# Rib-peeling and thread rolling machine for reinforcing bar

**Who needs it, and why**
- Rebar yards and site workshops that join bars with threaded couplers.
- They need one machine that peels the ribs off a bar's end and rolls the coupler thread, run by one person.

**The work**
- Bars of 14 to 40 mm, up to 12 m long, resting on the yard's own stands. The stands set the bar's centre anywhere from 700 to 950 mm above the floor.
- Parallel thread to suit the couplers: 60 degree flanks, pitch 2.5 or 3 mm, up to 70 mm of full thread.
- An end with 30 mm of thread in under a minute, loading by hand excluded.
- Right-hand thread as standard, left-hand after a reset.
- The operator needs both hands for the bar while it is gripped.

**Size and mass**
- At most 1.45 m long, 0.95 m wide and 1.1 m high, at any point of its working travel.
- At most 550 kg with its fluids.
- Two people can roll it along level concrete.

**Place and supply**
- Open-sided sheds, with dust, wet scale and rough handling.
- 380 V, three phases, 50 Hz, from a 9 kW connection. No compressed air on site.
- Coolant and scale must not reach the electrical gear.

**Safety**
- Turning parts out of reach while the machine runs.
- An emergency stop, and nothing driven while the electrical compartment is open.
- The bar stays gripped if the power fails.

**Business**
- 400 machines a year.
- A middle-priced product: cost matters, but a yard that stands idle costs the buyer more.
- Processes and suppliers are open.

**Design reasoning**

## What the bar asks of the machine

A 12 m bar of 40 mm weighs 118 kg (1257 mm² x 12 m of steel). I take 520 N m at the head as the least torque for that bar, and 30 kN on each thread roller. Both are estimates still to be tested. The reaction goes through the bar into its grip, and through the head's carriage into the frame.

## Decisions

**1. The bar stands still and the head turns.** Spinning 118 kg of bar would need guarded bearings over 12 m. So a vise holds the bar, and a head carrying blades and rollers turns and advances over it. The spindle axis is 820 mm above the floor.

**2. Peeling and rolling share one head.** Two stations would mean gripping and aligning the bar twice. Four blades stand in front of three rollers. The bar is laid against the shut blades, so the head's start position sets the thread length. From the longest start the head travels 129 mm. About 48 of that passes before the ribs reach full height, which leaves about 80 mm of full thread.

**3. Fixed stops open the blades.** An actuator in the head would need a rotary feed for oil or current. Instead, a sleeve slides on the head and its cam disc holds the blades shut against springs.
- Going in, a roller on the frame arrests the sleeve. The blades spring 4 mm outward.
- A cam on the carriage then swings that roller clear.
- Back at home, a second roller pushes the sleeve shut.

**4. Ribbed rollers on eccentric shafts.** The rollers carry plain rings, not a helix. They are staggered by a third of a pitch and tilted 2 degrees, which suits pitch 3 on a bar of about 28 (3 / 28π = tan 2°).
- 30 kN spread over a 40 mm roller, on journals 60 apart, bends the 28 mm shaft with 300 N m, or 139 N/mm². The weakest place is the run-out groove beside each journal, 19 mm across: 15 kN x 8 mm gives about 180 N/mm², before the groove's notch effect. So the shaft is case-hardened 16MnCr5; its fatigue life must be worked out.
- The shafts' throw of 3.2 moves each roller by up to 6.4 mm. One ring gear turns all three together, and three M16 screws lock it.
- Three roller sizes are to cover the bar range: 78.3, 70 and 64 mm.

**5. A cycloidal reducer in line with the motor.** The 5.5 kW motor gives 36.5 N m at 1440 rpm. Through 23:1 at 90% that is 755 N m at 63 rpm. Two spur stages of 4.8:1 (modules 2 and 3, pinions of 18 teeth) would reach about 240 mm from the axis. The cycloidal case reaches 142, apart from its guide bosses. Its two discs are set opposite each other, so their eccentric masses balance in force.

**6. Two 50 mm guide rods, 240 apart.** 755 N m puts 3.1 kN up on one rod and down on the other. Over the 626 mm between supports, a simply supported rod bends 0.25 mm under that force. A 40 mm rod would bend 0.61.

**7. A ball screw feeds, then lets go.** Once the rollers bite, the thread must draw the carriage at its own pitch. A trapezoidal screw of 25 x 5 has a lead angle of 4 degrees and would lock against that. The ball screw runs backward freely, and its servo drops to torque mode. For peeling, the servo's rated thrust is 2.7 kN (2.39 N m x 2π / 5 mm x 0.9). Peeling, with the bushes' friction, is reckoned at 1.4 times that for some seconds; the peak is 8 kN.

**8. An electric vise that locks itself.** A cylinder for 30 kN at 100 bar needs a 62 mm bore and a hydraulic unit. A servo, worm box and gear pair turn one Tr32x6 screw of both hands instead.
- Its lead angle of 3.8 degrees holds the grip without power.
- The jaws' gap runs from 1 to 56 mm.
- Each 90 degree vee has two contacts of 21 kN. With an assumed bite of 0.5, to be tested, the four hold 850 N m on a 40 mm bar (4 x 21.2 kN x 0.5 x 20 mm).
- A foot pedal, plugged into a socket in the front rail, starts the grip, so both hands stay on the bar. It comes in the box, with 3 m of cable and a cover against a chance step.

**9. Wet end, dry end.** Coolant falls through the deck into a sieve tray and the tank below. A welded partition and two cheeks close the electrical compartment at the motor end. Foam seals close its door and the feed motor's mount.

**10. A welded frame under a 12 mm deck.** Pads stand on and under the deck and are milled after welding. Only small faces then need machining, and they correct the welding distortion.

## How the pieces are made at 400 a year

- **Frame:** sawn S235 tube and laser-cut plate, welded.
- **Panels, tank, console:** DC01 sheet, laser-cut and bent, with inside radii mostly equal to the thickness.
- **Reducer housing, motor adapter, vise body, wheels:** cast iron. Pin ring, jaw carriers and rod supports: ductile iron. Housing, rod supports, vise body and wheels have draft and rounded corners where they stay as cast.
- **Head casing and sleeve:** C45, turned and milled.
- **Cycloid discs:** nitriding steel 31CrMoV9. Shafts and setting gears: 42CrMo4 or 16MnCr5. On the reducer's and rollers' shafts, ground seats have a run-out groove at the shoulder.
- **Rollers:** D2 tool steel, hardened and ground. **Blades:** high-speed steel M2.
- **Bought:** motors, worm box, ball screw and its supports, bearings, seals, pump, switchgear, screen, latch, hinges and foot pedal.

## Order of assembly

1. Weld the frame, stress relieve it, mill the pads, paint, and fit the wheels.
2. Build the reducer from its output end. Slide it on the rods and bolt their supports to the deck.
3. Fit ball screw, feed servo and screw guard from below, then coolant collar, hub and motor.
4. Build the head as a unit on its rear cover, and bolt it to the flange plate.
5. Set the vise on its dowels and bolt it down. Add its drive from below, then the drive's cover and the trip bar.
6. Fit tank, switchgear and console, wire up, and close the panels.

## Check against the brief

| Target | Verdict |
|---|---|
| Bars 14 to 40 | Jaws: met, as these bars need gaps of 1.8 to 38.6 mm (√2 x diameter - 18). Blades: **missed** at 14. They peel from 38.7 down to 13, but a 14 mm thread of pitch 2.5 needs about 12.4 (14 - 0.65 x 2.5), so the cam disc must reach further. Rolling: to be tested for bars of 25 to 32, **missed** for the others. Only the 70 mm rollers are detailed; the other sizes must be drawn first. The 78.3 mm rollers' crests would meet with 12.1 mm left between them, but a 14 mm thread of pitch 2.5 has a root of 11.3. So their staggered ribs must pass between each other |
| Pitch 2.5 or 3 | Pitch 3: to be tested. Pitch 2.5: **missed** until its rollers are drawn |
| Bar centre 700 to 950 | Met: 820 |
| 70 mm of full thread | Met: about 80 |
| 30 mm of thread in a minute | To be tested. At pitch 2.5, about 118 mm in and out at 2.6 mm/s takes 45 s; gripping and return add about 8 |
| Left-hand thread | Provided for, to be tested: the six eccentric sleeves turn half round and the rollers swap order. Threads longer than about 28 mm are peeled first, with the rollers open |
| Both hands free | Met: a foot pedal starts the grip, and comes with the machine |
| Length 1.45 m | Met: 1.275 with the carriage fully back |
| Width 0.95, height 1.1 m | Met: 0.852 and 0.996 |
| 550 kg | Estimated at 450 with fluids; to be weighed |
| Rolled by two people | To be tested. The wheels neither steer nor brake, so the machine is chocked at work |
| 9 kW supply, no air | Power and air: met. Of the 7.1 kW installed, the clamp servo's 0.75 rests while the head turns. The other 6.35 kW draws about 7.4 kW at an assumed efficiency of 86%. Neutral: open. The 220 V drives and the 24 V power supply need one. Does every site have it? If not, they need a transformer |
| Dust, wet scale, rough handling | To be tested. Wipers guard the guide bushes |
| Electrics dry | To be tested with coolant running |
| Turning parts out of reach | **Missed.** The clamp gears are covered, but the head turns open above a 128 mm splash wall. A hood must cover head and jaws, with a switch that drops the safety relay; it will slow roller changes. Its shape has to be worked out around the bar's way in and the trip rod, which runs past the jaws |
| Emergency stop, compartment door | Stop: met. Door: open. Each drops a two-channel safety relay, which cuts the spindle's contactors and both servo drives' torque. But the shut door holds its switch's plunger in, so a stuck one hides an open door; a switch that the opening door forces apart must replace it. The drives' own supply stays live until the isolator is off, and the isolator's inlet even then, so all mains terminals behind the door are bought finger-safe |
| Grip without power | Met: the screw's lead angle of 3.8 degrees is below the friction angle of greased bronze, about 6 |
| Middle price | Open: to be costed at 400 a year, with the idle time that worn rollers and blades cause |

Other weak spots, all open:
- The 2 degree tilt is a compromise. A 14 mm bar at pitch 2.5 asks for about 3.5 degrees. Its rollers need eccentric sleeves of that tilt, still to be drawn.
- Grip falls with bar size. A 28 mm bar is held to 590 N m, less than the spindle can give, though it also needs less. At its peak of about 1500 the spindle could turn even a 40 mm bar. A jammed head could spin the bar in the jaws, so a load relay, set by bar size, must cut the motor off at once. Its limit for each size has to be worked out, and its place, as the rails have no more than 9 mm left. The bar can still turn by part of a turn; the relay's speed has to be tested.
- The spindle has no brake and runs down after a stop, so the hood must stay locked until the head is still.
- Unless the frame is stress relieved, the pads may move a little in service. It must be relieved before they are milled.
- The chip tray needs raking every few hours. Will yards take that? They have yet to be asked.

## No sale with an open head

Hood, load relay, the new door switch and cam disc, and the missing rollers and sleeves aren't in the model that follows. They hold up its release, and so does the question of the neutral. The foot pedal isn't in the model's parts list either: it is bought complete, and must be ordered and packed beside it.

design.py (build123d, millimetres) builds the pieces and their assembly, and ends with product, the parts list, where each made piece names the folder of its shop programs. Its other words: bodies: what moves as one, the first standing still; joins: how the copies of a body hold; joints: a tree, each at 0 in the pose drawn; stops: copies that meet at the end of a range; couples: gears, screws, belts and cables; followers: pushed along until they touch; rolls: how it runs on the floor; springs: their two ends; order: each copy with the way it comes from, and how far; show: about six seconds of the product at work; along: threaded on before the wire is fixed; pushed: stays until it is moved on; yearly: how many are made in a year; spec: the ratings, loads, sizes and flows of such a product; drives: what moves each axis; tools: tool points with their payload; harnesses: wires and cables with their ends, holds and runs, cut to length; fills: oil, gas, sand, potting or vacuum in a vessel, not drawn. Part 1 of 7:

FILE: design.py
"""CNC rebar rib-peeling and thread rolling machine for bars of 14 to 40 mm."""

from functools import cache
from math import acos, atan2, cos, degrees, hypot, pi, radians, sin, sqrt, tan

from build123d import *


# ---------------------------------------------------------------- sizes
# Cabinet
LENGTH, WIDTH = 1050, 670
SIDE = WIDTH / 2
SILL_Z, DECK_Z, DECK_T = 120, 665, 12
UNDER_DECK = DECK_Z - DECK_T
TUBE, TUBE_WIDE, MID_POST, TUBE_WALL, TUBE_R = 40, 60, 80, 2.5, 3
INNER = SIDE - TUBE
SHEET, THIN_SHEET = 2, 1.5
POST_PLUG_T, POST_PLUG_DEPTH = 2, 12
FLOOR_Z = 156
PANEL_W, PANEL_H, PANEL_XS = 440, 420, (275, 775)
MID_Z = (SILL_Z + UNDER_DECK) / 2
TAB_W, TAB_H, TAB_T, TAB_HOLE, FLAT_T = 24, 32, 8, 19.5, 5
PANEL_SCREWS = (394, UNDER_DECK - SILL_Z - 2 * (TUBE_WIDE + TAB_HOLE))
END_SCREWS = (540, UNDER_DECK - SILL_Z - 2 * (TUBE + TAB_HOLE))
DOOR_W, DOOR_H, DOOR_SEAL, DOOR_SEAL_W = 604, 460, 2, 10
DOOR_X = LENGTH + DOOR_SEAL
DOOR_STRIP = 8
HINGE_X, HINGE_Y, HINGE_D, HINGE_HALF, HINGE_SPAN = 1056, -308, 10, 20, 320
LATCH_Y, LATCH_Z, LATCH_CUT, LATCH_PIVOT, LATCH_SCREWS = 268, 389, (18, 50), 14, 62
PULL_Y, PULL_Z, PULL_CUT = -181, 340, (88, 52)
STIFFENER_Z = 150
DOOR_SWITCH_Y, DOOR_SWITCH, DOOR_SWITCH_SCREWS, SWITCH_PAD = 170, (40, 16, 50), (25, 10), (20, 10)
PLUNGER_D, PLUNGER_OUT, PLUNGER_TRAVEL = 8, 12, 3
SOCKET_X, EARTH_Y = 781, 8
EARTH_COLLAR, EARTH_STUD_L = 4, 14
ISOLATOR_AT, MAINS_AT = (-125, 100), (-125, -150)  # on the far panel
ISOLATOR_BEZEL, ISOLATOR_DEEP, GLAND_ROOM, CHEEK_SINK = 64, 54, 38, 2
SEAT_T, SUPPORT_PAD, VISE_PAD = 3, (40, 106), (53, 98)  # pads on the deck, milled level after welding
SEAT_Z = DECK_Z + SEAT_T
WHEEL_D, WHEEL_W, WHEEL_HUB, AXLE_D = 190, 42, 46, 27
WHEEL_WEB, WHEEL_GREASE_D, AXLE_WALL = -7, 31, 5
AXLE_Z = WHEEL_D / 2
AXLE_XS, TRACK = (155, 920), 776
AXLE_BRACKET_Y, AXLE_BRACKET_T, AXLE_COLLAR_D, WHEEL_PLAY = SIDE - 9, 10, 38, 1
AXLE_END, SPLIT_PIN_AT = 15, 6.6  # beyond the hub

# Console
CONSOLE_X, CONSOLE_Y, CONSOLE_L, CONSOLE_D = 562, -308, 410, 144
CONSOLE_LIP, SLOPE, SLOPE_L, SLOPE_FLANGE = 37, 52, 176, 17
FACE_SCREWS = [(x, s) for x in (16, CONSOLE_L / 2, CONSOLE_L - 16) for s in (8, SLOPE_L - 8)]
SCREEN_AT, SCREEN, SCREEN_CUT = (275, 88), (204, 145), (192, 138)
START_AT, STOP_AT, SELECTOR_AT = (62, 135), (62, 58), (113, 58)
CONSOLE_SCREWS = [(x, y) for x in (30, 290) for y in (30, 85)]
CONSOLE_HOLE, CONSOLE_GLAND = (335, 94), (94, 54)
GROMMET_HOLE = 40
UPSTAND_D, UPSTAND_H, FACE_SEAL, FACE_SEAL_W = 60, 15, 1, 14

# Spindle axis, guides and feed
AXIS_Y, AXIS_Z = 50, 820
ROD_D, ROD_SPAN, ROD_Z, ROD_X = 50, 240, 705, 340
ROD_YS = (AXIS_Y - ROD_SPAN / 2, AXIS_Y + ROD_SPAN / 2)
SUPPORT_T, SUPPORT_R, SUPPORT_TOP, SUPPORT_FOOT, SUPPORT_SCREWS = 42, 32, 38, (102, 21), 82
SUPPORT_XS = (ROD_X, LENGTH - SUPPORT_T)
FEED_IN, FEED_HOME, OVERRUN, LEAD = 98, 36, 2, 5  # the working stroke ends short of the buffers
FEED_START = 31  # for the longest thread; on the way home the blades shut clear of its end
FEED_ENDS = (-FEED_IN - OVERRUN, FEED_HOME + OVERRUN)
PAD_T, BK_H, BK_HOLES, BK_ROWS = 15, 34, 70, (8, 27)  # BK20 and BF20 supports
SCREW_Z = UNDER_DECK - PAD_T - BK_H
BF_X, BK_X, FEED_PAD_END, TAIL_PAD_L, PAD_W = 508, 730, 838, 40, 96
NUT_BRACKET_T, NUT_BRACKET_SCREWS = 25, [(x, -117) for x in (-23, 0, 23)]
NUT_SEAT, NUT_SEAT_TOP = -10, 28  # the bracket's step sets the ball nut forward, and passes under the tail pad
BUFFER_D, BUFFER, BUFFER_DROP = 25, 10, 9
FEED_SLOT_W, SLOT_KERB_H, BUFFER_XS, SLOT_COVER_XS = 80, 5, (-18, 18), (-10, 10)
MOUNT_SCREWS = [(-31, -24), (31, -24)]  # across, and along from the pad's end
MOUNT_HALF, MOUNT_GAP, MOUNT_SEAL, KEY_WINDOW = 44, 5, (6.8, 10), (40, 10)
COUPLING_D, COUPLING_L, COUPLING_SCREW = 40, 50, (14, 5.5)  # clamp screws off the axis and from the ends
GUARD_X, GUARD_L, GUARD_W, GUARD_H, GUARD_TAB_XS, GREASE_HOLE = 504, 334, 132, 98, (590, 790), 24
GUARD_Z = UNDER_DECK - 1 - GUARD_H
SERVO, SERVO_SPIGOT, SERVO_CIRCLE, SERVO_SHAFT, SERVO_KEY = 80, 70, 90, (19, 35), (8, 33)  # servo 80

# Reducer: z runs along +x from the joint between housing and pin ring
REDUCER_X = 714
NOSE_R, NOSE_Z, HOUSING_R, HOUSING_T = 90, -118, 136, 31
BOSS_R, BOSS_END, BUSH_D, BUSH_L, WIPER = 37, 52, 58, 50, 5
RING_R, RING_W, RING_PAD_R, SPIGOT_R, SPIGOT, SPIGOT_PLAY = 124, 54, 141, 100, 2, 0.05
ADAPTER_R, ADAPTER_T, NECK_R, MOTOR_FLANGE_R, MOTOR_Z = 139, 27, 102, 137, 169
CASE_CIRCLE, CASE_STUD_L, MOTOR_CIRCLE, MOTOR_SPIGOT = 230, 110, 240, 180
PINS, PIN_D, PIN_CIRCLE, THROW, DISC_W = 24, 12, 180, 2.5, 18
RATIO = PINS - 1
PIN_PHASE = 180 / PINS
KEEP_R, DISC_ROOM, DISC_ZS = 83.8, (5.5, 48.5), (6, 30)
DRIVE_PINS, DRIVE_PIN_D, DRIVE_SLEEVE_D, DRIVE_CIRCLE = 8, 16, 22, 118
IEC_CIRCLE, IEC_DEPTH = 215, 24  # second set of holes, for a motor of IEC 112 B5
CAP_R, CAP_T, CAP_CIRCLE = 79, 18, 136
COLLAR_R, COLLAR_L, COLLAR_CIRCLE, COLLAR_PORT = 67, 54, 120, 26
HUB_R, HUB_T, HUB_NECK, HUB_SPIGOT, HUB_CIRCLE, SHAFT_D = 69, 23, 85, 84, 112, 55
HUB_DOWEL_D, HUB_DOWEL_L, HUB_PRESS, KEY_ANGLES = 10, 32, 0.02, (0, 180)
EYE_Z, GLASS_Z, GLASS_Y, PLUG_R, FILLER_Z = -16, -78, -20, 94, 27
NIPPLE_R, NIPPLE_Z, NIPPLE_ANGLES, OIL_RETURN = 35, -10, (135, 45), (0, -67)
CASE_O_RING, CAP_O_RING, CORD, CORD_GROOVE, SLEEVE_O_RING_Z = 206, 106, 3, (4, 2.3), 17
COOLANT_R, COOLANT_ANGLES = 36, (45, 135, 225, 315)  # drillings in the hub
PARTING, HOUSING_STOCK, NOSE_ROUND, NECK_W, WEB_W, WEB_END = -15, 3.5, 8, 52, 28, -108
EYE_PAD_W, GLASS_PAD_W, DRAIN_PAD_W, BRACKET_PAD_W, PAD_STOCK = 32, 42, 30, 34, 3
RATING_ANGLE, RATING_R, RATING_Z, RATING_PLATE, RATING_T = 122, 92.5, -76, (38, 40), 1
OIL_ROOM, OIL_ROOM_R, OIL_RETURN_D, FLANGE_ROOM_R, FLOAT = (-89, -52), 72, 8, 78, 2
CASE_STUD_DEPTH, CAP_SCREW_DEPTH, END_SCREW_DEPTH, COLLAR_SCREW_DEPTH = 24, 21, 32, 13
PIN_FLANGE, PIN_FLANGE_R, SHAFT_NOSE, SEAL_W = (-14, 4.5), 76, 4, 10
INPUT_SEAL, OUTPUT_SEAL, COLLAR_SEAL_D, SEAL_ZS = (45, 65), (65, 85), 105, (80, 92)
ADAPTER_FLOOR, ADAPTER_BOSS_R, MOTOR_FLANGE_T, MOTOR_RECESS, NUT_SEAT_R, WEEP_D = 66, 55, 14, 6, 105.5, 6
MOTOR_SHAFT_D, SOCKET_R, SOCKET_Z, INPUT_COLLAR_R, RUN_OUT_R, RUN_OUT_ZS = 28, 22, 103, 26, 18, (104, 110)
ECCENTRIC_BORE, ECCENTRIC_FLANGE_D, DRIVE_SLEEVE_L, SPACER_R = 28, 56, 43.6, 74
COLLAR_SCREW_SEAT, LEAK_SLOT, SLEEVE_GROOVE = 13, (8, 2.5), (2.7, 1.55)
COLLAR_SEAL_ZS, COLLAR_GROOVE, COOLANT_D, HUB_PILOT, END_WASHER = (0, 41), (50, 18), 6, 5, (68, 9)
NECK_RELIEF, CAM_SEAT_RELIEF, END_FLOAT = 1.5, 0.8, 0.6

# Spindle motor: z runs along +x from its flange, angles count from the terminal box
SHIELD_R, SHIELD_END, STATOR_R, STATOR_END = 102, 44, 97, 284
FINS, FIN_R, FIN_T, FIN_RAMP, FIN_END = 44, 116, 3.5, 24, 246
COWL_R, COWL_T, COWL_Z, COWL_SEAM, COWL_KNEE, COWL_END, COWL_SCREWS = 120, 1.5, 238, 276, (114.5, 329), 348, (252, (38, 158, 278))
GRILLE_RIM, GRILLE_R, GRILLE_SLOTS, GRILLE_PITCH, GRILLE_BAR, GRILLE_TIES, GRILLE_TURN = 90, 83, 16, 10.5, 3, (26, 63), 13
FAN_R, FAN_HUB_R, FAN_ZS, FAN_BLADES, FAN_T, ROTOR_D = 92, 22, (296, 334), 9, 3, 30
BOX_ANGLE, BOX_Z, BOX_R, BOX_SIDE, BOX_GLAND = 146, 146, 180, 114, (144, 122)
BOX_NECK, BOX_FLOOR, BOX_JOINT, BOX_WALL, BOX_CORNER, BOX_SCREW_AT, BOX_BEVEL, BOX_RIM = 84, 124, 163, 7, 12, 38, 6, (2, 5)
MOTOR_EYE, MOTOR_EARTH = (125, 139), (20, 186)  # radius, z; angle, z
MOTOR_PLATE_ANGLE, MOTOR_PLATE_Z, MOTOR_PLATE = -46, 142, (50, 76)

# Head: z runs along +x from its front face
HEAD_X, HEAD_TURN = 336, -67
BODY_R, SLEEVE_R, FLANGE_R, PLATE_R, BAR_BORE = 104, 110, 125, 111, 50
HOLDER_Z, WEB_Z, CHAMBER_Z, COVER_Z, GEAR_Z, PLATE_Z, HEAD_L = 6, 28, 42, 94, 112, 145, 163
SLEEVE_OPEN, SLEEVE_TRAVEL, SLEEVE_OVER, DISC_T, DISC_RIM, CLAMP_CIRCLE = 18, 20, 5, 8, 108, 233
SLEEVE_BLEND = 4
FLANGE_BACK = DISC_T + 15
GUIDE_Z, DETENT_Z, DETENT_FLOOR, DETENT_GROOVE, DETENT_GROOVE_R = 55, 103, 72, 5.6, 105.6
HEAD_CIRCLE, COVER_CIRCLE, LOCK_CIRCLE, DOWEL_ANGLE, FRONT_SCREW_ANGLE = 188, 180, 155, 195, 66
CHAMBER_R, REGISTER, PLATE_SPIGOT_R = 70, 2, 87
PEEL_TURN, TICK_STEP, TICK_ANGLE, TICK_DEPTH = (-26, 40), 5, 40, 0.3  # scale of the peeled diameter, 38.7 to 13
SHAFT_R, ECCENTRIC, TILT = 48, 3.2, 2
ROLLER_Z = (CHAMBER_Z + COVER_Z) / 2
ROLLER_D, ROLLER_W, ROLLER_BORE, PITCH = 70, 40, 35, 3  # the set for bars of 25 to 32
RACE_D, JOURNAL_D, PINION_BORE, SEAT_D, SEAT_L, NOTCH_R = 28, 20, 18, 30, 12, 23
PINION_Z, PINION_W, RING_GEAR_W = 45, 24, 18
THRUST_D, NOTCH_D, NOTCH_DEPTH, ROLLER_ROOM = 44, 10, 10, 88
HEAD_DRAIN_D, HEAD_DRAIN_R, HEAD_DRAIN_Z, HEAD_DRAIN_ANGLES = 8, 85, 130, (15, 135, 255)
CASE_SCREW_CIRCLE, CASE_SCREW_DEPTH, LIFT_ANGLE, LIFT_Z, LIFT_DEPTH = 191, 18, 105, 133, 18
RIBS, RIB_START, RIB_LEAD, END_PLAY = 12, 2.5, 11, 0.3
RIB_GAP = 0.4  # forms the thread's crest, an eighth of the pitch wide as in ISO 68-1
ADJUSTER_PIVOT, ADJUSTER_NECK, ADJUSTER_SQUARE, ADJUSTER_ROOM = 8, 12, 8, 20
PLATE_SPIGOT, GEAR_ROOM_R, LOCK_RING_R, DOWEL_D, DOWEL_L, DOWEL_DEPTH, DETENT_D = 3, 83, 72.5, 8, 24, 14, 8
FRONT_SCREW_DEPTH, HEAD_SCREW_DEPTH, GUIDE_SCREW_DEPTH, PLATE_SCREW_DEPTH = 23, 19, 16.5, 14
CHIP_ROOM_R, MOUTH_R, HOLDER_TIP, SPRING_POCKET = 36, 34, 21, (42, 15)
PINION_TEETH, RING_TEETH, FINE_TEETH, ADJUSTER_TEETH = 21, 69, 164, 17  # modules 2 and 1
ADJUSTER_R = (FINE_TEETH + ADJUSTER_TEETH) / 2
HOLDER_ANGLES, SLOT, FRONT_R, PLATE_SCREW = (45, 135, 225, 315), (-6, 20), 71, (34, 48)
SLOT_MID = sum(SLOT) / 2
PEEL_R, BLADE_L, BLADE_T, BLADE_HOLE, BLADE_OPENS = 14, 26, 8, 16, 4
BLADE_LEAD, BLADE_RELIEF = 4, 8
CAM_R, CAM_OFFSET, HORN_R, HORN_LAND = 91.5, 12, 40, 6
HORN_AT = sqrt((CAM_R - HORN_R) ** 2 - (CAM_OFFSET - SLOT_MID) ** 2)
SPRING_PIN_D, SPRING_PIN_R, SPRING_END, SPRING_Z = 5, 55, 81, HOLDER_Z + 4.5

# Blade stops
STOP_ROD_Y, STOP_ROD_Z, STOP_ROD_D, STOP_ROD_L = -100, 792, 25, 240
BLOCK_X, BLOCK_W, OPENER_ARM, EAR_AT, EAR_R, EAR_LEAD, SPRING_LEG_R, SPRING_WIRE = 252, 26, 30, (-30, 28), 6, 1, 16, 2.8
OPENER_TOE = 2  # the turning head draws the opening roller in, against the block's rest
STOP_ROLLER_D, STOP_STUD_L, STOP_STUD_PLAIN, STOP_FACE_R, OPENER_ANGLE = 32, 25, 12, 130, 28  # cam followers KR32
POST_TOP, POST_LUG, POST_SCREW_SINK, SPRING_HOLE = 850, (29, 40), 30, (3, 8)
CLOSER_PLAY = 0.3  # the detent draws the sleeve home from here
CLOSER_X = HEAD_X + FLANGE_BACK + FEED_HOME + CLOSER_PLAY + STOP_ROLLER_D / 2
PEEL_FEED = HEAD_X - BLOCK_X - (BLOCK_W + STOP_ROLLER_D) / 2 - 1  # just short of the opening roller
BAR_X, BAR_L, BAR_W, BAR_H, BAR_EDGE, BAR_Z = 304, 396, 20, 25, 1, 814
BAR_Y = STOP_ROD_Y + EAR_AT[0] - EAR_R - BAR_W / 2
CAM_DELAY, CAM_L, CAM_RAMP, CAM_RISE, CAM_FOOT, CAM_TOE, CAM_BOLT_X = 10, 45, 12, 11.5, 6, 10, 345
CAM_X = HEAD_X - (STOP_ROLLER_D - BLOCK_W) / 2 + CAM_DELAY  # the ramp meets the block when the sleeve has gone this far, wherever the stop rod is set
BAR_BOLT_X, BAR_RAMP_X = 649, 545
TRIP_ROD_D, TRIP_ROD_L, TIP_D, TIP_NECK, TIP_L = 22, 120, 16, 44, 82
STUD_D, STUD_L, STUD_HOLE, STUD_RELIEF = 12, 20, 26, (9.4, 4)  # threads of trip rod and tip
TRIP_ROD_Z = STOP_ROD_Z + EAR_AT[1] + sqrt((TRIP_ROD_D / 2 + EAR_R) ** 2 - (BAR_W / 2 + EAR_R) ** 2)  # the ear runs level from rod to bar
BRACKET_T, BRACKET_W, BRACKET_BOLTS, BRACKET_PAD = 10, 90, (-30, 30), 40  # the pad from the guide rod's axis

# Vise
VISE_X, VISE_W, VISE_L, VISE_TOP, VISE_SCREW_Z = 130, 144, 256, 780, 737
VISE_FOOT, VISE_HOLLOW, VISE_BOLTS, VISE_BOLT_FACE, END_PLATE_T = (190, 20), (110, 206), (170, 180), 23.5, 16
WAY_W, WAY_FLOOR, LIP_W, LIP_TOP, WAY_PLAY = 70, -40, 96, -17, 0.05  # heights from the screw's axis
END_PLATE_SCREWS = [(x, y) for x in (-61, 61) for y in (-45, 28)]
VISE_DOWELS = [(s * VISE_BOLTS[0] / 2, 0) for s in (-1, 1)]
JAW_X, JAW_L, JAW_W, JAW_H, JAW_GAP, JAW_SCREWS = 155, 146, 40, 48, 12, (114, 25)
CARRIER_L, CARRIER_BEVEL = 100, (15, 20)
JAW_TEETH, TOOTH_PITCH, TOOTH_H, TOOTH_OUT, TOOTH_GAP, TOOTH_GAP_R, TOOTH_ROOT_R = 6, 22, 36, 8, (12, 40, 10), 4, 2
JAW_SCREW_SEAT, VEE_RELIEF_D, VEE_DEPTH = 9, 3, 9
FLUTE_D, FLUTE_DEPTH, FLUTE_START, FLUTE_PITCH = 6, 0.7, 6.6, 4.2  # along a flank of the vee
JAW_CLOSES, JAW_OPENS, VISE_THREAD, VISE_PITCH, VISE_JOURNAL = 5.5, 22, 32, 6, 25
TONGUE, VISE_NUT_D, VISE_NUT_L, VISE_NUT_CIRCLE, VISE_BUSH_D, VISE_BUSH_FLANGE = (16, 78), 46, 40, 57, 32, 4
CLAMP_MODULE, CLAMP_TEETH, CLAMP_GEAR_W, CLAMP_BACKLASH, CLAMP_GAP, CLAMP_HEXAGON = 2.5, (14, 45), 26, 0.15, 1.5, 22  # spur stage
WORM_Z = VISE_SCREW_Z - CLAMP_MODULE * sum(CLAMP_TEETH) / 2
WORM_CENTRES, WORM_FLANGE, WORM_FACE, WORM_END, WORM_CIRCLE, WORM_RATIO, WORM_XS = 50, 80, 43.5, 46, 85, 50, (-84, 60)  # worm box 050
WORM_SPIGOT, WORM_MOUNT, WORM_MOUNT_T, WORM_LUG, NEEDLE_CUP, DRIVE_PAD = 70, (118, 96), 19, (20, 28), (28, 35, 16), (30, 25)
CLAMP_GEAR_Y = AXIS_Y - VISE_L / 2 - END_PLATE_T - CLAMP_GAP
WORM_Y = CLAMP_GEAR_Y - CLAMP_GEAR_W - CLAMP_GAP - WORM_MOUNT_T - WORM_FACE
COVER_X, COVER_Y, COVER_W, COVER_D, COVER_H, COVER_FLANGE = 14, -239, 180, 144, 135, 31
COVER_GAP = 1.5  # between the cover's returns and the vise's end plate
COVER_HOLE, COVER_HOLE_D = (COVER_W / 2, 80), 4
COVER_SCREWS = [(116, -22), (COVER_W + 21, 12), (COVER_W + 21, 104)]
STRAP_BOLTS = [(266, -270), (266, -200)]
TIE_ROOM = (15, 55)

# Coolant
WALL_X, WALL_L, WALL_HALF, WALL_H, KERB = 229, 286, 180, 128, 10
DAM_X, CHIP_HALVES = 480, (90, 60)
WALL_SCREWS = [(x, y) for x in (62, 93) for y in (-WALL_HALF + 14, WALL_HALF - 14)]
TRAY_X, TRAY_L, TRAY_W, TRAY_H, DRAIN_X, DRAIN_D = 236, 264, 192, 110, 400, 89
SIEVE_D, SIEVE_PITCH, SIEVE_RINGS = 6, 9.5, 4
TANK_X, TANK_L, TANK_W, TANK_H, LID_T = 100, 370, 260, 170, 3  # 15 litres
WEIR_X, WEIR_H, WEIR_CORNER = 310, 100, 10
LID_Z = FLOOR_Z + TANK_H + LID_T
LID_SCREWS = [(x, y) for x in (30, TANK_L - 30) for y in (-TANK_W / 2 - 13, TANK_W / 2 + 13)]
TANK_LUG_XS = (TANK_X - SHEET - 15, TANK_X + TANK_L + SHEET + 15)
PUMP_X, PUMP_CIRCLE, PUMP_DEPTH, HOSE_HOLE, TANK_DRAIN = 190, 115, 150, (510, 268), (-80, 20)

# Electrical compartment
PARTITION_X, PARTITION_HOLES, PLATE_BOSS_D, BOSS_H = 845, [(-250, 570), (230, 570)], 16, 12
CABLE_ENTRIES = [{"Clamp": (-3, 13.4), "Pedal": (11, 4.8)}, {"Pump": (0, 6.5)}]  # offset and diameter in each hole
BOARD_W, BOARD_H, BOARD_Z, BOARD_SCREWS = 540, 360, 352, (510, 330)
BOARD_X = PARTITION_X + SHEET + BOSS_H + SHEET  # the mounting plate's face
RAIL_L, RAIL_U, RAIL_VS, DUCT_VS, DUCT_H, RAIL_SCREWS = 394, 50, (112, -42), (35, -125), 60, 364
RAIL_GAPS, WAYS, WAY_PITCH, TIE_H, LUG_T = (4, 6), 12, 6.2, 6, 0.8
DRIVE_US, DRIVE_V, DRIVE_SCREWS, DRIVE_W, DRIVE_DEEP, DRIVE_BASE = (-178, -240), 35, 162, 50, 160, 4
TERMINAL_WELL = 4


# ---------------------------------------------------------------- features
CUT = Mode.SUBTRACT
X, Y, Z = Vector(1, 0, 0), Vector(0, 1, 0), Vector(0, 0, 1)
COARSE = {4: 0.7, 5: 0.8, 6: 1, 8: 1.25, 10: 1.5, 12: 1.75, 16: 2}
CLEAR = {4: 4.5, 5: 5.5, 6: 6.6, 8: 9, 10: 11, 12: 13.5}
CAP_HEAD = {4: 7, 5: 8.5, 6: 10, 8: 13, 10: 16, 12: 18}
HEXAGON = {5: (8, 3.5, 4.7), 6: (10, 4, 5.2), 8: (13, 5.3, 6.8), 10: (16, 6.4, 8.4), 12: (18, 7.5, 10.8)}  # flats, head, nut
CLINCH = {4: (5.4, 7.9, 2), 5: (6.4, 8.7, 2), 6: (8.7, 11, 4)}  # hole, body, height
LOCK_WASHER_T = 1.5
SOCKET_KEY = {4: 3, 5: 4, 6: 5, 8: 6, 10: 8, 12: 10}
BEARINGS = {6211: (55, 100, 21), 6213: (65, 120, 23), 6209: (45, 85, 19), 6304: (20, 52, 15)}
SHAFT_FIT, HOUSING_FIT = 0.01, 0.015  # bearing seats k5 and H7, on the diameter: only the inner rings are pressed
BUSH_PRESS, BUSH_PLAY = 0.04, 0.08  # bushes r6 in seats H7; the play is what pressing leaves of a D8 bore
ABUTMENTS = {6211: (32, 45), 6213: (39, 55), 6209: (26, 39), 6304: (14, 22)}  # radii of the shoulders on shaft and housing
KEYS = {18: (6, 6, 3.5, 2.8), 19: (6, 6, 3.5, 2.8), 25: (8, 7, 4, 3.3), 28: (8, 7, 4, 3.3), 55: (16, 10, 6, 4.3)}  # DIN 6885: width, height, depth in shaft and hub
CLIPS, CLIP_T, CLIP_END = {18: (17, 2.4), 25: (23.9, 3)}, 1.2, 3.2  # DIN 471: diameter of the groove, greatest width of the ring
G38, G38_PITCH, G38_FACE, G12, G12_PITCH = 16.66, 1.337, 25, 20.96, 1.814
RELIEF_FLOOR = 1
SLIDE_PLAY, BODY_PLAY, REGISTER_PLAY = 0.03, 0.07, 0.02  # a side
DOWEL_PRESS, DOWEL_SLIP = -0.02, 0.03  # reamed under and over the pin
DRAFT, CAST_R, QUENCH_R = 1.2, 3, 0.5  # inside radii of castings and of hardened pieces
CENTRE = [(0, 0)]
UPRIGHT = Plane.ZX  # u along the piece's z, v along its x, level along its y


def polar(r, angle):
    return (r * cos(radians(angle)), r * sin(radians(angle)))


def spun(point, angle):
    return tuple(Vector(point).rotate(Axis.Z, angle))[:2]


def bolt_circle(d, count, start=0):
    return [polar(d / 2, start + 360 * k / count) for k in range(count)]


def corners(w, h):
    return [(x, y) for x in (-w / 2, w / 2) for y in (-h / 2, h / 2)]


def facing(at, out, across=None):
    """A place whose z points along out, and whose x lies along across."""
    out = Vector(out)
    if across is None:
        across = X if abs(out.Z) > 0.99 else Z.cross(out)
    return Plane(at, x_dir=across, z_dir=out).location


def radial(r, angle, z):
    """A place on a cylinder about z, looking outward."""
    return facing((*polar(r, angle), z), polar(1, angle))


def block(xs, ys, zs, r=0, mode=Mode.ADD):
    """A box between limits; r rounds its upright edges."""
    with BuildSketch(Plane.XY.offset(min(zs))) as plan:
        with Locations((sum(xs) / 2, sum(ys) / 2)):
            w, h = abs(xs[1] - xs[0]), abs(ys[1] - ys[0])
            RectangleRounded(w, h, r) if r else Rectangle(w, h)
    extrude(plan.sketch, abs(zs[1] - zs[0]), mode=mode)


def slab(w, h, zs, r=0, at=(0, 0), mode=Mode.ADD):
    block((at[0] - w / 2, at[0] + w / 2), (at[1] - h / 2, at[1] + h / 2), zs, r, mode)


def disc(d, zs, spots=CENTRE, plane=Plane.XY, mode=Mode.ADD):
    with BuildSketch(plane.offset(min(zs))) as plan:
        with Locations(*spots):
            Circle(d / 2)
    extrude(plan.sketch, abs(zs[1] - zs[0]), mode=mode)


def bore(d, zs, spots=CENTRE, plane=Plane.XY):
    disc(d, zs, spots, plane, CUT)


def hexagon(flats, zs, mode=Mode.ADD):
    with BuildSketch(Plane.XY.offset(min(zs))) as plan:
        RegularPolygon(flats / 2, 6, major_radius=False)
    extrude(plan.sketch, abs(zs[1] - zs[0]), mode=mode)


def outline(points):
    """A face through (u, v), (u, v, corner radius) or (u, v, -chamfer)."""
    with BuildSketch() as plan:
        with BuildLine():
            Polyline([p[:2] for p in points], close=True)
        make_face()
        for u, v, size in (p for p in points if len(p) == 3):
            corner = plan.vertices().sort_by_distance((u, v, 0))[0]
            fillet(corner, size) if size > 0 else chamfer(corner, -size)
    return plan.sketch.face()


def prism(shape, zs, plane=Plane.XY, mode=Mode.ADD):
    face = outline(shape) if isinstance(shape, list) else shape
    extrude(plane.offset(min(zs)).location * face, abs(zs[1] - zs[0]), dir=plane.z_dir, mode=mode)


def drafted(shape, root, end, draft=DRAFT):
    """A cast feature that narrows from the level root to the level end; its outline runs anticlockwise."""
    face = outline(shape) if isinstance(shape, list) else shape
    solid = Solid.extrude_taper(face, Z * abs(end - root), draft)
    add(Pos(0, 0, root) * (solid if end > root else solid.mirror(Plane.XY)))


def cast_pad(rs, width, zs, parting):
    """A pad or web along x, drafted both ways from the parting and rounded at its ends."""
    with BuildPart() as p:
        for end in zs:
            drafted([(r, s * width / 2, CAST_R + 1) for r, s in zip((*rs, *rs[::-1]), (-1, -1, 1, 1))], parting, end)
        ends = p.edges().group_by(Axis.Z)
        fillet(ends[0] + ends[-1], CAST_R)
    return p.part


def turned(profile, at=Location(), mode=Mode.ADD):
    """A profile of (r, z) revolved about z."""
    add(Solid.revolve(Plane.XZ.location * outline(profile), 360, Axis.Z).moved(at), mode=mode)


def folded(path, t, zs, plane=Plane.XY, r=None):
    """Sheet along a path, its thickness to the left, with an inside radius of r, or else t, at each bend."""
    path, r = [Vector(p) for p in path], r or t
    ways = [(b - a).normalized() for a, b in zip(path, path[1:])]
    near, far = [], []
    for p, a, b in zip(path, [ways[0], *ways], [*ways, ways[-1]]):
        q, turn = p + Z.cross(a + b) * (t / (1 + a.dot(b))), a.cross(b).Z
        radii = ((), ()) if abs(turn) < 1e-6 else ((r + t,), (r,)) if turn > 0 else ((r,), (r + t,))
        near.append((p.X, p.Y, *radii[0]))
        far.append((q.X, q.Y, *radii[1]))
    prism(near + far[::-1], zs, plane)


def counterbored(d, face, through, spots, plane=Plane.XY, depth=None):
    """Holes for socket cap screws, sunk into the level face and open to the level through."""
    way = 1 if through > face else -1
    bore(CLEAR[d], (face, through), spots, plane)
    bore(CAP_HEAD[d] + 1, (face, face + way * (depth or d + 1)), spots, plane)


def countersunk(d, face, through, spots, plane=Plane.XY):
    way, rim, r = 1 if through > face else -1, 1.12 * d, CLEAR[d] / 2
    for spot in spots:
        turned([(0, face), (rim, face), (r, face + way * (rim - r)), (r, through), (0, through)], plane.location * Pos(*spot), CUT)


def seat_bore(r, mouth, floor):
    """A bore with a lead-in, for a bearing or a seal."""
    turned([(0, mouth), (r + 0.7, mouth), (r, mouth + (1.5 if floor > mouth else -1.5)), (r, floor), (0, floor)], mode=CUT)


def through_bore(d, zs, bevel, at=(0, 0)):
    """Chamfered at both ends."""
    r, (low, high) = d / 2, zs
    turned([(0, low), (r + bevel, low), (r, low + bevel), (r, high - bevel), (r + bevel, high), (0, high)], Pos(*at), CUT)


def groove(rs, zs, r=0):
    """Cut from the first radius to the second, where r rounds its corners."""
    corner = (r,) * (r > 0)
    turned([(rs[0], zs[0]), (rs[1], zs[0], *corner), (rs[1], zs[1], *corner), (rs[0], zs[1])], mode=CUT)


def relief(r, shoulder, way, depth=QUENCH_R):
    """The grinding wheel's run-out beside a shoulder, rounded to its whole depth."""
    groove((r + 1, r - depth), (shoulder, shoulder + (RELIEF_FLOOR + 2 * depth) * way), depth)


def cord_groove(d, face, way):
    """Takes an O-ring of bore d in a flat joint."""
    (width, depth), r = CORD_GROOVE, (d + CORD) / 2
    groove((r - width / 2, r + width / 2), (face, face + way * depth))


def clip_groove(d, z):
    groove((d, CLIPS[d][0] / 2), (z, z + CLIP_T + 0.1))


def trapezoid_groove(inside=False):
    """Tr32 x 6 of DIN 103: radius and half width of the groove at its root and beyond the crest."""
    flank_r = (VISE_THREAD - VISE_PITCH / 2) / 2
    rs = (flank_r + 2, flank_r - 1.7) if inside else (flank_r - 1.95, flank_r + 1.7)
    return [(r, VISE_PITCH / 4 + 0.04 + (r - flank_r) * tan(radians(-15 if inside else 15))) for r in rs]


def trapezoid_thread(zs, hand, phase=0, inside=False):
    """At the angle 0, a groove lies at the level phase."""
    half = trapezoid_groove(inside)
    profile = Plane.XZ.location * outline(half + [(r, -z) for r, z in half[::-1]])
    turn = Solid.sweep(profile, Edge.make_helix(VISE_PITCH, VISE_PITCH, 14.5, lefthand=hand < 0), is_frenet=True)
    for k in range(int((zs[0] - phase - 2) // VISE_PITCH), int((zs[1] - phase + 2) // VISE_PITCH) + 1):
        add(Pos(0, 0, phase + k * VISE_PITCH) * turn, mode=CUT, clean=False)


def key_seat(d, zs, angle=0):
    """A DIN 6885 keyway with round ends in a shaft along z."""
    width, height, *_ = KEYS[d]
    with BuildPart() as cutter:
        with BuildSketch():
            SlotOverall(zs[1] - zs[0], width, rotation=90)
        extrude(amount=height)
        fillet(cutter.edges().group_by(Axis.Z)[0], QUENCH_R)
    add(key_place(d, zs, angle) * cutter.part, mode=CUT)


def keyway(d, zs, angle=0, r=0):
    """A DIN 6885 keyway in a bore along z."""
    width, *_, depth = KEYS[d]
    corner = (r,) * (r > 0)
    prism([(0, -width / 2), (d / 2 + depth, -width / 2, *corner), (d / 2 + depth, width / 2, *corner), (0, width / 2)], zs, Plane.XY.rotated((0, 0, angle)), CUT)


def key_place(d, zs, angle=0):
    return radial(d / 2 - KEYS[d][2], angle, sum(zs) / 2)


def gear(module, teeth, thinner, tip=1.0, root=1.25, turn=0):
    """A 20 degree involute outline with a tooth at the angle turn."""
    pitch = module * teeth / 2
    base, top, floor = pitch * cos(radians(20)), pitch + tip * module, pitch - root * module
    involute = lambda r: tan(acos(base / r)) - acos(base / r)
    half = lambda r: degrees((pi * module / 2 - thinner) / (2 * pitch) + involute(pitch) - involute(max(r, base)))
    low, edges = max(base, floor), []
    for k in range(teeth):
        mid = turn + 360 * k / teeth
        for side in (-1, 1):
            edges.append(Edge.make_three_point_arc(*(polar(r, mid + side * half(r)) for r in (low, (low + top) / 2, top))))
            if floor < low:
                edges.append(Edge.make_line(polar(floor, mid + side * half(low)), polar(low, mid + side * half(low))))
        edges.append(Edge.make_line(polar(top, mid - half(top)), polar(top, mid + half(top))))
        edges.append(Edge.make_line(polar(floor, mid + half(low)), polar(floor, mid + 360 / teeth - half(low))))
    return Face(Wire(edges))


# ---------------------------------------------------------------- stock and standard parts
@cache
def ring(outside, inside, length):
    with BuildPart() as p:
        disc(outside, (0, length))
        bore(inside, (0, length))
    return p.part


@cache
def box_tube(w, h, length):
    with BuildPart() as p:
        slab(w, h, (0, length), TUBE_R)
        slab(w - 2 * TUBE_WALL, h - 2 * TUBE_WALL, (0, length), TUBE_R - TUBE_WALL, mode=CUT)
    return p.part


def shank(d, length):
    return [(d / 2, 0.6 - length), (d / 2 - 0.6, -length), (0, -length)]


@cache
def cap_screw(d, length):
    with BuildPart() as p:
        r = CAP_HEAD[d] / 2
        turned([(0, d), (r - d / 11, d), (r, 0.9 * d), (r, 0), (d / 2, 0), *shank(d, length)])
        hexagon(SOCKET_KEY[d], (0.45 * d, d), CUT)
    return p.part


@cache
def hex_bolt(d, length):
    flats, head, _ = HEXAGON[d]
    with BuildPart() as p:
        turned([(0, head), (flats / 2 - 0.1, head), (0.6 * flats, 0.8 * head), (0.6 * flats, 0), (d / 2, 0), *shank(d, length)])
        hexagon(flats, (-length, head), Mode.INTERSECT)
    return p.part


@cache
def button_screw(d, length):
    r, head = {4: 3.8, 5: 4.75, 6: 5.25}[d], 0.55 * d
    with BuildPart() as p:
        turned([(0, head), (0.6 * r, head, 0.45 * d), (r, 0.25 * head), (r, 0), (d / 2, 0), *shank(d, length)])
        hexagon(SOCKET_KEY[d] - 1, (0.3 * head, head), CUT)
    return p.part


@cache
def flat_screw(d, length):
    with BuildPart() as p:
        turned([(0, 0), (1.12 * d, 0), (d / 2, -0.62 * d), *shank(d, length)])
        hexagon(SOCKET_KEY[d] - 1, (-0.44 * d, 0), CUT)
    return p.part


@cache
def set_screw(d, length):
    with BuildPart() as p:
        turned([(0, 0), (d / 2, 0), *shank(d, length)])
        hexagon(d / 2, (-0.39 * length, 0), CUT)
    return p.part


@cache
def threaded_rod(d, length):
    with BuildPart() as p:
        turned([(0, 0), (d / 2 - 0.6, 0), (d / 2, -0.6), *shank(d, length)])
    return p.part


@cache
def hex_nut(d, flats=None, height=None):
    with BuildPart() as p:
        height = height or HEXAGON[d][2]
        hexagon(flats or HEXAGON[d][0], (0, height))
        bore(d, (0, height))
    return p.part


def lock_washer(d):
    """A ribbed, dished washer, pressed flat."""
    return ring(CAP_HEAD[d], CLEAR[d] - 0.5, LOCK_WASHER_T)


@cache
def clinch_nut(d):
    hole, body, height = CLINCH[d]
    with BuildPart() as p:
        disc(body, (0, height))
        disc(hole, (-0.9, 0))
        bore(d, (-0.9, height))
    return p.part


@cache
def dowel(d, length):
    with BuildPart() as p:
        disc(d, (0, length))
        chamfer(p.edges().filter_by(GeomType.CIRCLE), d / 10)
    return p.part


@cache
def shaft_key(d, zs):
    width, height, *_ = KEYS[d]
    with BuildPart() as p:
        with BuildSketch():
            SlotOverall(zs[1] - zs[0], width, rotation=90)
        extrude(amount=height)
        chamfer(p.edges().filter_by(Plane.XY), QUENCH_R)
    return p.part


@cache
def circlip(d):
    inside, width = CLIPS[d]
    with BuildPart() as p:
        disc(inside + 1.5 * width, (0, CLIP_T), [(-width / 4, 0)])
        bore(inside, (0, CLIP_T))
        block((0, d), (-1, 1), (0, CLIP_T), mode=CUT)
    return p.part


def journal_r(number):
    return (BEARINGS[number][0] + SHAFT_FIT) / 2


def seat_r(number):
    return (BEARINGS[number][1] + HOUSING_FIT) / 2


def inner_ring(number):
    d, outside, width = BEARINGS[number]
    return ring(d + 0.32 * (outside - d), d, width)


def outer_ring(number):
    d, outside, width = BEARINGS[number]
    return ring(outside, d + 0.32 * (outside - d) + 0.1, width)


@cache
def o_ring(d, cord):
    with BuildPart() as p:
        Torus((d + cord) / 2, cord / 2)
    return p.part


@cache
def ball(d):
    with BuildPart() as p:
        Sphere(d / 2)
    return p.part


@cache
def make_eye_bolt():
    """DIN 580 M8."""
    with BuildPart() as p:
        turned([(0, 8), (6, 8), (10, 3), (10, 0), (4, 0), *shank(8, 13)])
        with Locations(Pos(0, 0, 19) * Rot(90, 0, 0)):
            Torus(14, 4)
    return p.part


@cache
def make_gland():
    """M25 x 1.5."""
    with BuildPart() as p:
        turned([(0, -10), (12.5, -10), (12.5, 0), (14, 0), (14, 16, 3), (0, 16)])
        hexagon(30, (0, 6))
        bore(19, (-10, 16))
    return p.part


@cache
def grommet(wall):
    with BuildPart() as p:
        r = GROMMET_HOLE / 2
        turned([(r - 3, 2), (r + 4, 2), (r + 4, 0), (r, 0), (r, -wall), (r + 1, -wall), (r, -wall - 2), (r - 3, -wall - 2)])
    return p.part


def cable_entry(cables):
    """A grommet whose membrane closes round each cable."""
    with BuildPart() as p:
        add(grommet(SHEET))
        disc(GROMMET_HOLE, (-SHEET - 2, 2))
        for offset, d in cables.values():
            bore(d, (-SHEET - 2, 2), [(offset, 0)])
    return p.part


@cache
def plug(d, flats, head):
    with BuildPart() as p:
        hexagon(flats, (0, head))
        disc(d, (-9, 0))
    return p.part


@cache
def make_grease_nipple():
    with BuildPart() as p:
        turned([(0, -5), (3, -5), (3, 3), (2, 6), (3.2, 8), (2, 10), (0, 10)])
        hexagon(7, (0, 3))
    return p.part


@cache
def make_hose_barb():
    """G3/8 male; its union nut clamps the hose on the spigot."""
    with BuildPart() as p:
        turned([(0, -9), (G38 / 2, -9), (G38 / 2, 0), (8, 0), (8, 22), (0, 22)])
        for zs in ((0, 6), (9, 21)):
            hexagon(19, zs)
        bore(5.5, (-9, 22))
    return p.part


# ---------------------------------------------------------------- cabinet
RAIL_LENGTH = LENGTH - 2 * TUBE_WIDE
SOCKET_HOLE, EARTH_HOLE = facing((TUBE / 2, 0, SOCKET_X - TUBE_WIDE), X), facing((-TUBE / 2, 0, INNER + EARTH_Y), -X)
NUT_X = REDUCER_X - HOUSING_T - NUT_BRACKET_T
FEED_SLOT = (NUT_X - BUFFER + FEED_ENDS[0], NUT_X + NUT_BRACKET_T + BUFFER + FEED_ENDS[1])
CHEEK_XS = (PARTITION_X + SHEET, LENGTH - TUBE_WIDE)
SWITCH_PAD_HOLES = [(0, s * DOOR_SWITCH_SCREWS[0] / 2) for s in (-1, 1)]
DECK_DOWELS = [(VISE_X + x, AXIS_Y + y) for x, y in VISE_DOWELS]
DECK_THREADS = {12: [(VISE_X + x, AXIS_Y + y) for x, y in corners(*VISE_BOLTS)],
                10: [(x + SUPPORT_T / 2, y + s * SUPPORT_SCREWS / 2) for x in SUPPORT_XS for y in ROD_YS for s in (-1, 1)],
                6: [(u + x, v + y) for u, v, spots in ((CONSOLE_X, CONSOLE_Y, CONSOLE_SCREWS), (COVER_X, COVER_Y, COVER_SCREWS), (WALL_X, AXIS_Y, WALL_SCREWS)) for x, y in spots]}


def make_corner_post():
    return box_tube(TUBE_WIDE, TUBE, UNDER_DECK - SILL_Z)


@cache
def make_post_plug():
    """Closes the foot of a corner post."""
    w, h = TUBE_WIDE - 2 * TUBE_WALL, TUBE - 2 * TUBE_WALL
    with BuildPart() as p:
        slab(TUBE_WIDE, TUBE, (-POST_PLUG_T, 0), TUBE_R)
        slab(w - 2, h - 2, (0, POST_PLUG_DEPTH), TUBE_R)
        for z in range(3, POST_PLUG_DEPTH, 3):  # ribs, as the tube bends them back
            slab(w, h, (z, z + 1), TUBE_R)
        slab(w - 2 - 2 * POST_PLUG_T, h - 2 - 2 * POST_PLUG_T, (0, POST_PLUG_DEPTH), TUBE_R - POST_PLUG_T, mode=CUT)
    return p.part


def make_middle_post():
    return box_tube(MID_POST, TUBE, UNDER_DECK - SILL_Z - 2 * TUBE_WIDE)


def make_long_rail():
    return box_tube(TUBE, TUBE_WIDE, RAIL_LENGTH)


def make_socket_rail():
    with BuildPart() as p:
        add(make_long_rail())
        bore(25, (-TUBE, 0), plane=Plane(SOCKET_HOLE))
    return p.part


def make_end_rail():
    return box_tube(TUBE, TUBE, 2 * INNER)


def make_door_sill():
    with BuildPart() as p:
        add(make_end_rail())
        bore(PLATE_BOSS_D, (-TUBE_WALL, 0), plane=Plane(EARTH_HOLE))  # for the boss of the earth bolt
    return p.part


@cache
def make_door_strip():
    """Narrows the doorway at sill and top rail, and gives the door's seal a flat land."""
    with BuildPart() as p:
        slab(DOOR_STRIP, DOOR_STRIP, (0, 2 * INNER))
    return p.part


def make_deck_beam():
    return box_tube(TUBE, TUBE, LENGTH - 2 * TUBE)

def make_deck():
    """The bed of the machine: origin on its top, in the middle of the vise end."""
    zs = (-DECK_T, 0)
    with BuildPart() as p:
        block((0, LENGTH), (-SIDE, SIDE), zs, TUBE_R)
        # chip opening, slot of the feed nut, and room for the clamp drive
        wide, narrow = CHIP_HALVES
        half = [(TRAY_X + 4, wide), (ROD_X - 6, wide), (ROD_X - 6, narrow), (TRAY_X + TRAY_L - 4, narrow)]
        prism([(x, AXIS_Y - y, 8) for x, y in half] + [(x, AXIS_Y + y, 8) for x, y in half[::-1]], zs, mode=CUT)
        block(FEED_SLOT, (AXIS_Y - FEED_SLOT_W / 2, AXIS_Y + FEED_SLOT_W / 2), zs, 6, CUT)
        left, right, near, far = WORM_XS[0] - 3, WORM_XS[1] + 3, COVER_Y + 2, CLAMP_GEAR_Y - CLAMP_GEAR_W + 1
        tip, end = CLAMP_MODULE * (CLAMP_TEETH[0] / 2 + 1) + 4, CLAMP_GEAR_Y + 3
        room = [(left, near), (right, near), (right, far), (tip, far), (tip, end), (-tip, end), (-tip, far), (left, far)]
        prism([(VISE_X + x, y, 4) for x, y in room], zs, mode=CUT)
        bore(GROMMET_HOLE, zs, [HOSE_HOLE, (CONSOLE_X + CONSOLE_HOLE[0], CONSOLE_Y + CONSOLE_HOLE[1])])
        for d, spots in DECK_THREADS.items():
            bore(d, zs, spots)
        bore(CLEAR[8], zs, STRAP_BOLTS)
        bore(DOWEL_D + DOWEL_PRESS, zs, DECK_DOWELS)
    return p.part


@cache
def make_support_pad():
    with BuildPart() as p:
        slab(*SUPPORT_PAD, (0, SEAT_T))
        bore(CLEAR[10], (0, SEAT_T), [(0, s * SUPPORT_SCREWS / 2) for s in (-1, 1)])
    return p.part


@cache
def make_vise_pad():
    """Origin under the middle of the vise."""
    with BuildPart() as p:
        block(VISE_PAD, (-VISE_L / 2, VISE_L / 2), (0, SEAT_T))
        bore(CLEAR[12], (0, SEAT_T), corners(*VISE_BOLTS)[2:])
        bore(CLEAR[DOWEL_D], (0, SEAT_T), VISE_DOWELS[1:])
    return p.part


@cache
def make_drive_pad():
    with BuildPart() as p:
        slab(*DRIVE_PAD, (-PAD_T, 0))
        bore(10, (-PAD_T, 0))
    return p.part


def make_upstand():
    """Welded tight round the console's cable hole, it keeps what lies on the deck out of the compartment."""
    return ring(UPSTAND_D, UPSTAND_D - 2 * SHEET, UPSTAND_H)


def make_slot_kerb():
    """Keeps the coolant on the deck from running down to the ball screw."""
    length = FEED_SLOT[1] - FEED_SLOT[0]
    with BuildPart() as p:
        slab(length + 20, FEED_SLOT_W + 20, (0, SLOT_KERB_H), 12)
        slab(length + 6, FEED_SLOT_W + 2, (0, SLOT_KERB_H), 6, mode=CUT)  # clear of the squeezed buffers
    return p.part


def make_floor():
    with BuildPart() as p:
        block((TUBE, LENGTH - TUBE), (-INNER, INNER), (-SHEET, 0))
        bore(CLINCH[5][0], (-SHEET, 0), [(x, AXIS_Y) for x in TANK_LUG_XS])
    return p.part


def make_partition():
    """Parts the dry electrical compartment from the wet side; the feed motor's mount and its seal fill the notch."""
    low, high, notch, zs = SILL_Z + TUBE_WIDE, UNDER_DECK - TUBE_WIDE, MOUNT_HALF + MOUNT_GAP, (0, SHEET)
    half = [(INNER, FLOOR_Z), (INNER, low), (SIDE - 1, low), (SIDE - 1, high), (INNER, high), (INNER, UNDER_DECK)]
    with BuildPart() as p:
        prism(half + [(-u, v) for u, v in half[::-1]], zs)
        for y in ROD_YS:
            slab(TUBE + 0.4, 2 * TUBE, zs, at=(y, UNDER_DECK), mode=CUT)
        block((AXIS_Y - notch, AXIS_Y + notch), (SCREW_Z - notch, UNDER_DECK), zs, mode=CUT)
        bore(GROMMET_HOLE, zs, PARTITION_HOLES)
    return p.part


@cache
def make_cheek():
    """Welded in all round behind a side panel, it closes the compartment's side; origin in the panel's middle."""
    h, zs = (UNDER_DECK - SILL_Z) / 2 - TUBE_WIDE, (-SHEET, 0)
    with BuildPart() as p:
        block([PANEL_XS[1] - x for x in CHEEK_XS], (-h, h), zs)
        for s in (-1, 1):
            slab(TAB_W + 0.4, 2 * TAB_H, zs, at=(-PANEL_SCREWS[0] / 2, s * h), mode=CUT)
    return p.part


def make_supply_cheek():
    with BuildPart() as p:
        add(make_cheek())
        bore(22.5, (-SHEET, 0), [ISOLATOR_AT])
        bore(25.5, (-SHEET, 0), [MAINS_AT])
    return p.part


def make_plate_boss():
    return ring(PLATE_BOSS_D, 6, BOSS_H)


@cache
def make_panel_tab():
    with BuildPart() as p:
        block((-TAB_W / 2, TAB_W / 2), (-TAB_HOLE, TAB_H - TAB_HOLE), (-TAB_T, 0))
        bore(6, (-TAB_T, 0))
    return p.part


def make_latch_keeper():
    with BuildPart() as p:
        block((-12, 0), (-15, 15), (0, FLAT_T))
    return p.part


def make_feed_pad():
    """Like the tail pad it ends flush with the deck's slot, so that the buffers land on their whole face."""
    with BuildPart() as p:
        block((FEED_SLOT[1] - BK_X, FEED_PAD_END - BK_X), (-PAD_W / 2, PAD_W / 2), (-PAD_T, 0))
        bore(8, (-PAD_T, 0), [(x, s * BK_HOLES / 2) for x in BK_ROWS for s in (-1, 1)])  # BK 20 base
        bore(8, (-PAD_T, 0), [(FEED_PAD_END - BK_X + x, y) for y, x in MOUNT_SCREWS])
    return p.part


def make_tail_pad():
    end = FEED_SLOT[0] - BF_X - 10
    with BuildPart() as p:
        block((end - TAIL_PAD_L, end), (-PAD_W / 2, PAD_W / 2), (-PAD_T, 0))
        bore(8, (-PAD_T, 0), [(0, s * BK_HOLES / 2) for s in (-1, 1)])  # BF 20 base
    return p.part


def make_cable_bar():
    """The clamp servo's cables are tied to it under the deck."""
    span = STRAP_BOLTS[1][1] - STRAP_BOLTS[0][1]
    with BuildPart() as p:
        block((-10, 10), (-12, span + 12), (-10, 0))
        block((-10, 10), TIE_ROOM, (-4, 0), mode=CUT)
        bore(8, (-10, 0), [(0, 0), (0, span)])
        bore(6, (-10, 0), [(0, span / 2 + s * 8) for s in (-1, 1)])
    return p.part


@cache
def make_side_panel():
    with BuildPart() as p:
        slab(PANEL_W, PANEL_H, (0, THIN_SHEET), 4)
        bore(CLEAR[6], (0, THIN_SHEET), corners(*PANEL_SCREWS))
    return p.part


def make_supply_panel():
    """Isolator and mains gland stand through it from the cheek behind."""
    with BuildPart() as p:
        add(make_side_panel())
        bore(ISOLATOR_BEZEL + 4, (0, THIN_SHEET), [ISOLATOR_AT])
        bore(GLAND_ROOM, (0, THIN_SHEET), [MAINS_AT])
    return p.part


def make_end_panel():
    with BuildPart() as p:
        slab(DOOR_W, DOOR_H, (0, THIN_SHEET), 4)
        bore(CLEAR[6], (0, THIN_SHEET), corners(*END_SCREWS))
    return p.part


def make_door():
    zs, latch_v = (0, SHEET), LATCH_Z - MID_Z
    with BuildPart() as p:
        slab(DOOR_W, DOOR_H, zs, 4)
        slab(*PULL_CUT, zs, 5, (PULL_Y, PULL_Z - MID_Z), CUT)
        slab(*LATCH_CUT, zs, 1, (LATCH_Y, latch_v), CUT)
        bore(CLEAR[4], zs, [(LATCH_Y, latch_v + s * LATCH_SCREWS / 2) for s in (-1, 1)])
    return p.part


@cache
def make_door_stiffener():
    with BuildPart() as p:
        folded([(20, 0), (0, 0), (0, -18)], SHEET, (-265, 265), Plane.YZ)
    return p.part


def make_door_seal():
    """Foam strip, a third of which the shut door squeezes."""
    zs = (-1.5 * DOOR_SEAL, 0)
    with BuildPart() as p:
        slab(DOOR_W - 1, DOOR_H - 1, zs, 4)
        slab(DOOR_W - 1 - 2 * DOOR_SEAL_W, DOOR_H - 1 - 2 * DOOR_SEAL_W, zs, mode=CUT)
    return p.part


@cache
def make_hinge_pin():
    """Lower half of a weld-on hinge."""
    with BuildPart() as p:
        disc(HINGE_D, (-HINGE_HALF, 0))
        block((LENGTH - HINGE_X, 0), (-3, 3), (-HINGE_HALF, 0))
        disc(5.9, (0, 14))
    return p.part


@cache
def make_hinge_socket():
    with BuildPart() as p:
        disc(HINGE_D, (0, HINGE_HALF))
        block((DOOR_X - HINGE_X, 0), (0, -DOOR_W / 2 - HINGE_Y), (0, HINGE_HALF))
        bore(6, (0, 15))
    return p.part


def make_door_pull():
    w, h = PULL_CUT
    with BuildPart() as p:
        slab(w + 12, h + 12, (0, 3), 9)
        chamfer(p.edges().group_by(Axis.Z)[-1], 1.5)
        slab(w - 0.4, h - 0.4, (-18, 0), 5)
        for s in (-1, 1):  # barbs behind the door skin
            prism([(s * (w / 2 - 1), -SHEET), (s * (w / 2 + 0.5), -SHEET), (s * (w / 2 - 1), -8)], (-8, 8), Plane.XZ)
        slab(w - 3.4, h - 3.4, (-16.5, 1), 4, mode=CUT)
        block((1.7 - w / 2, w / 2 - 1.7), (1.7 - h / 2, h / 2 - 12), (1, 3), 4, CUT)
    return p.part
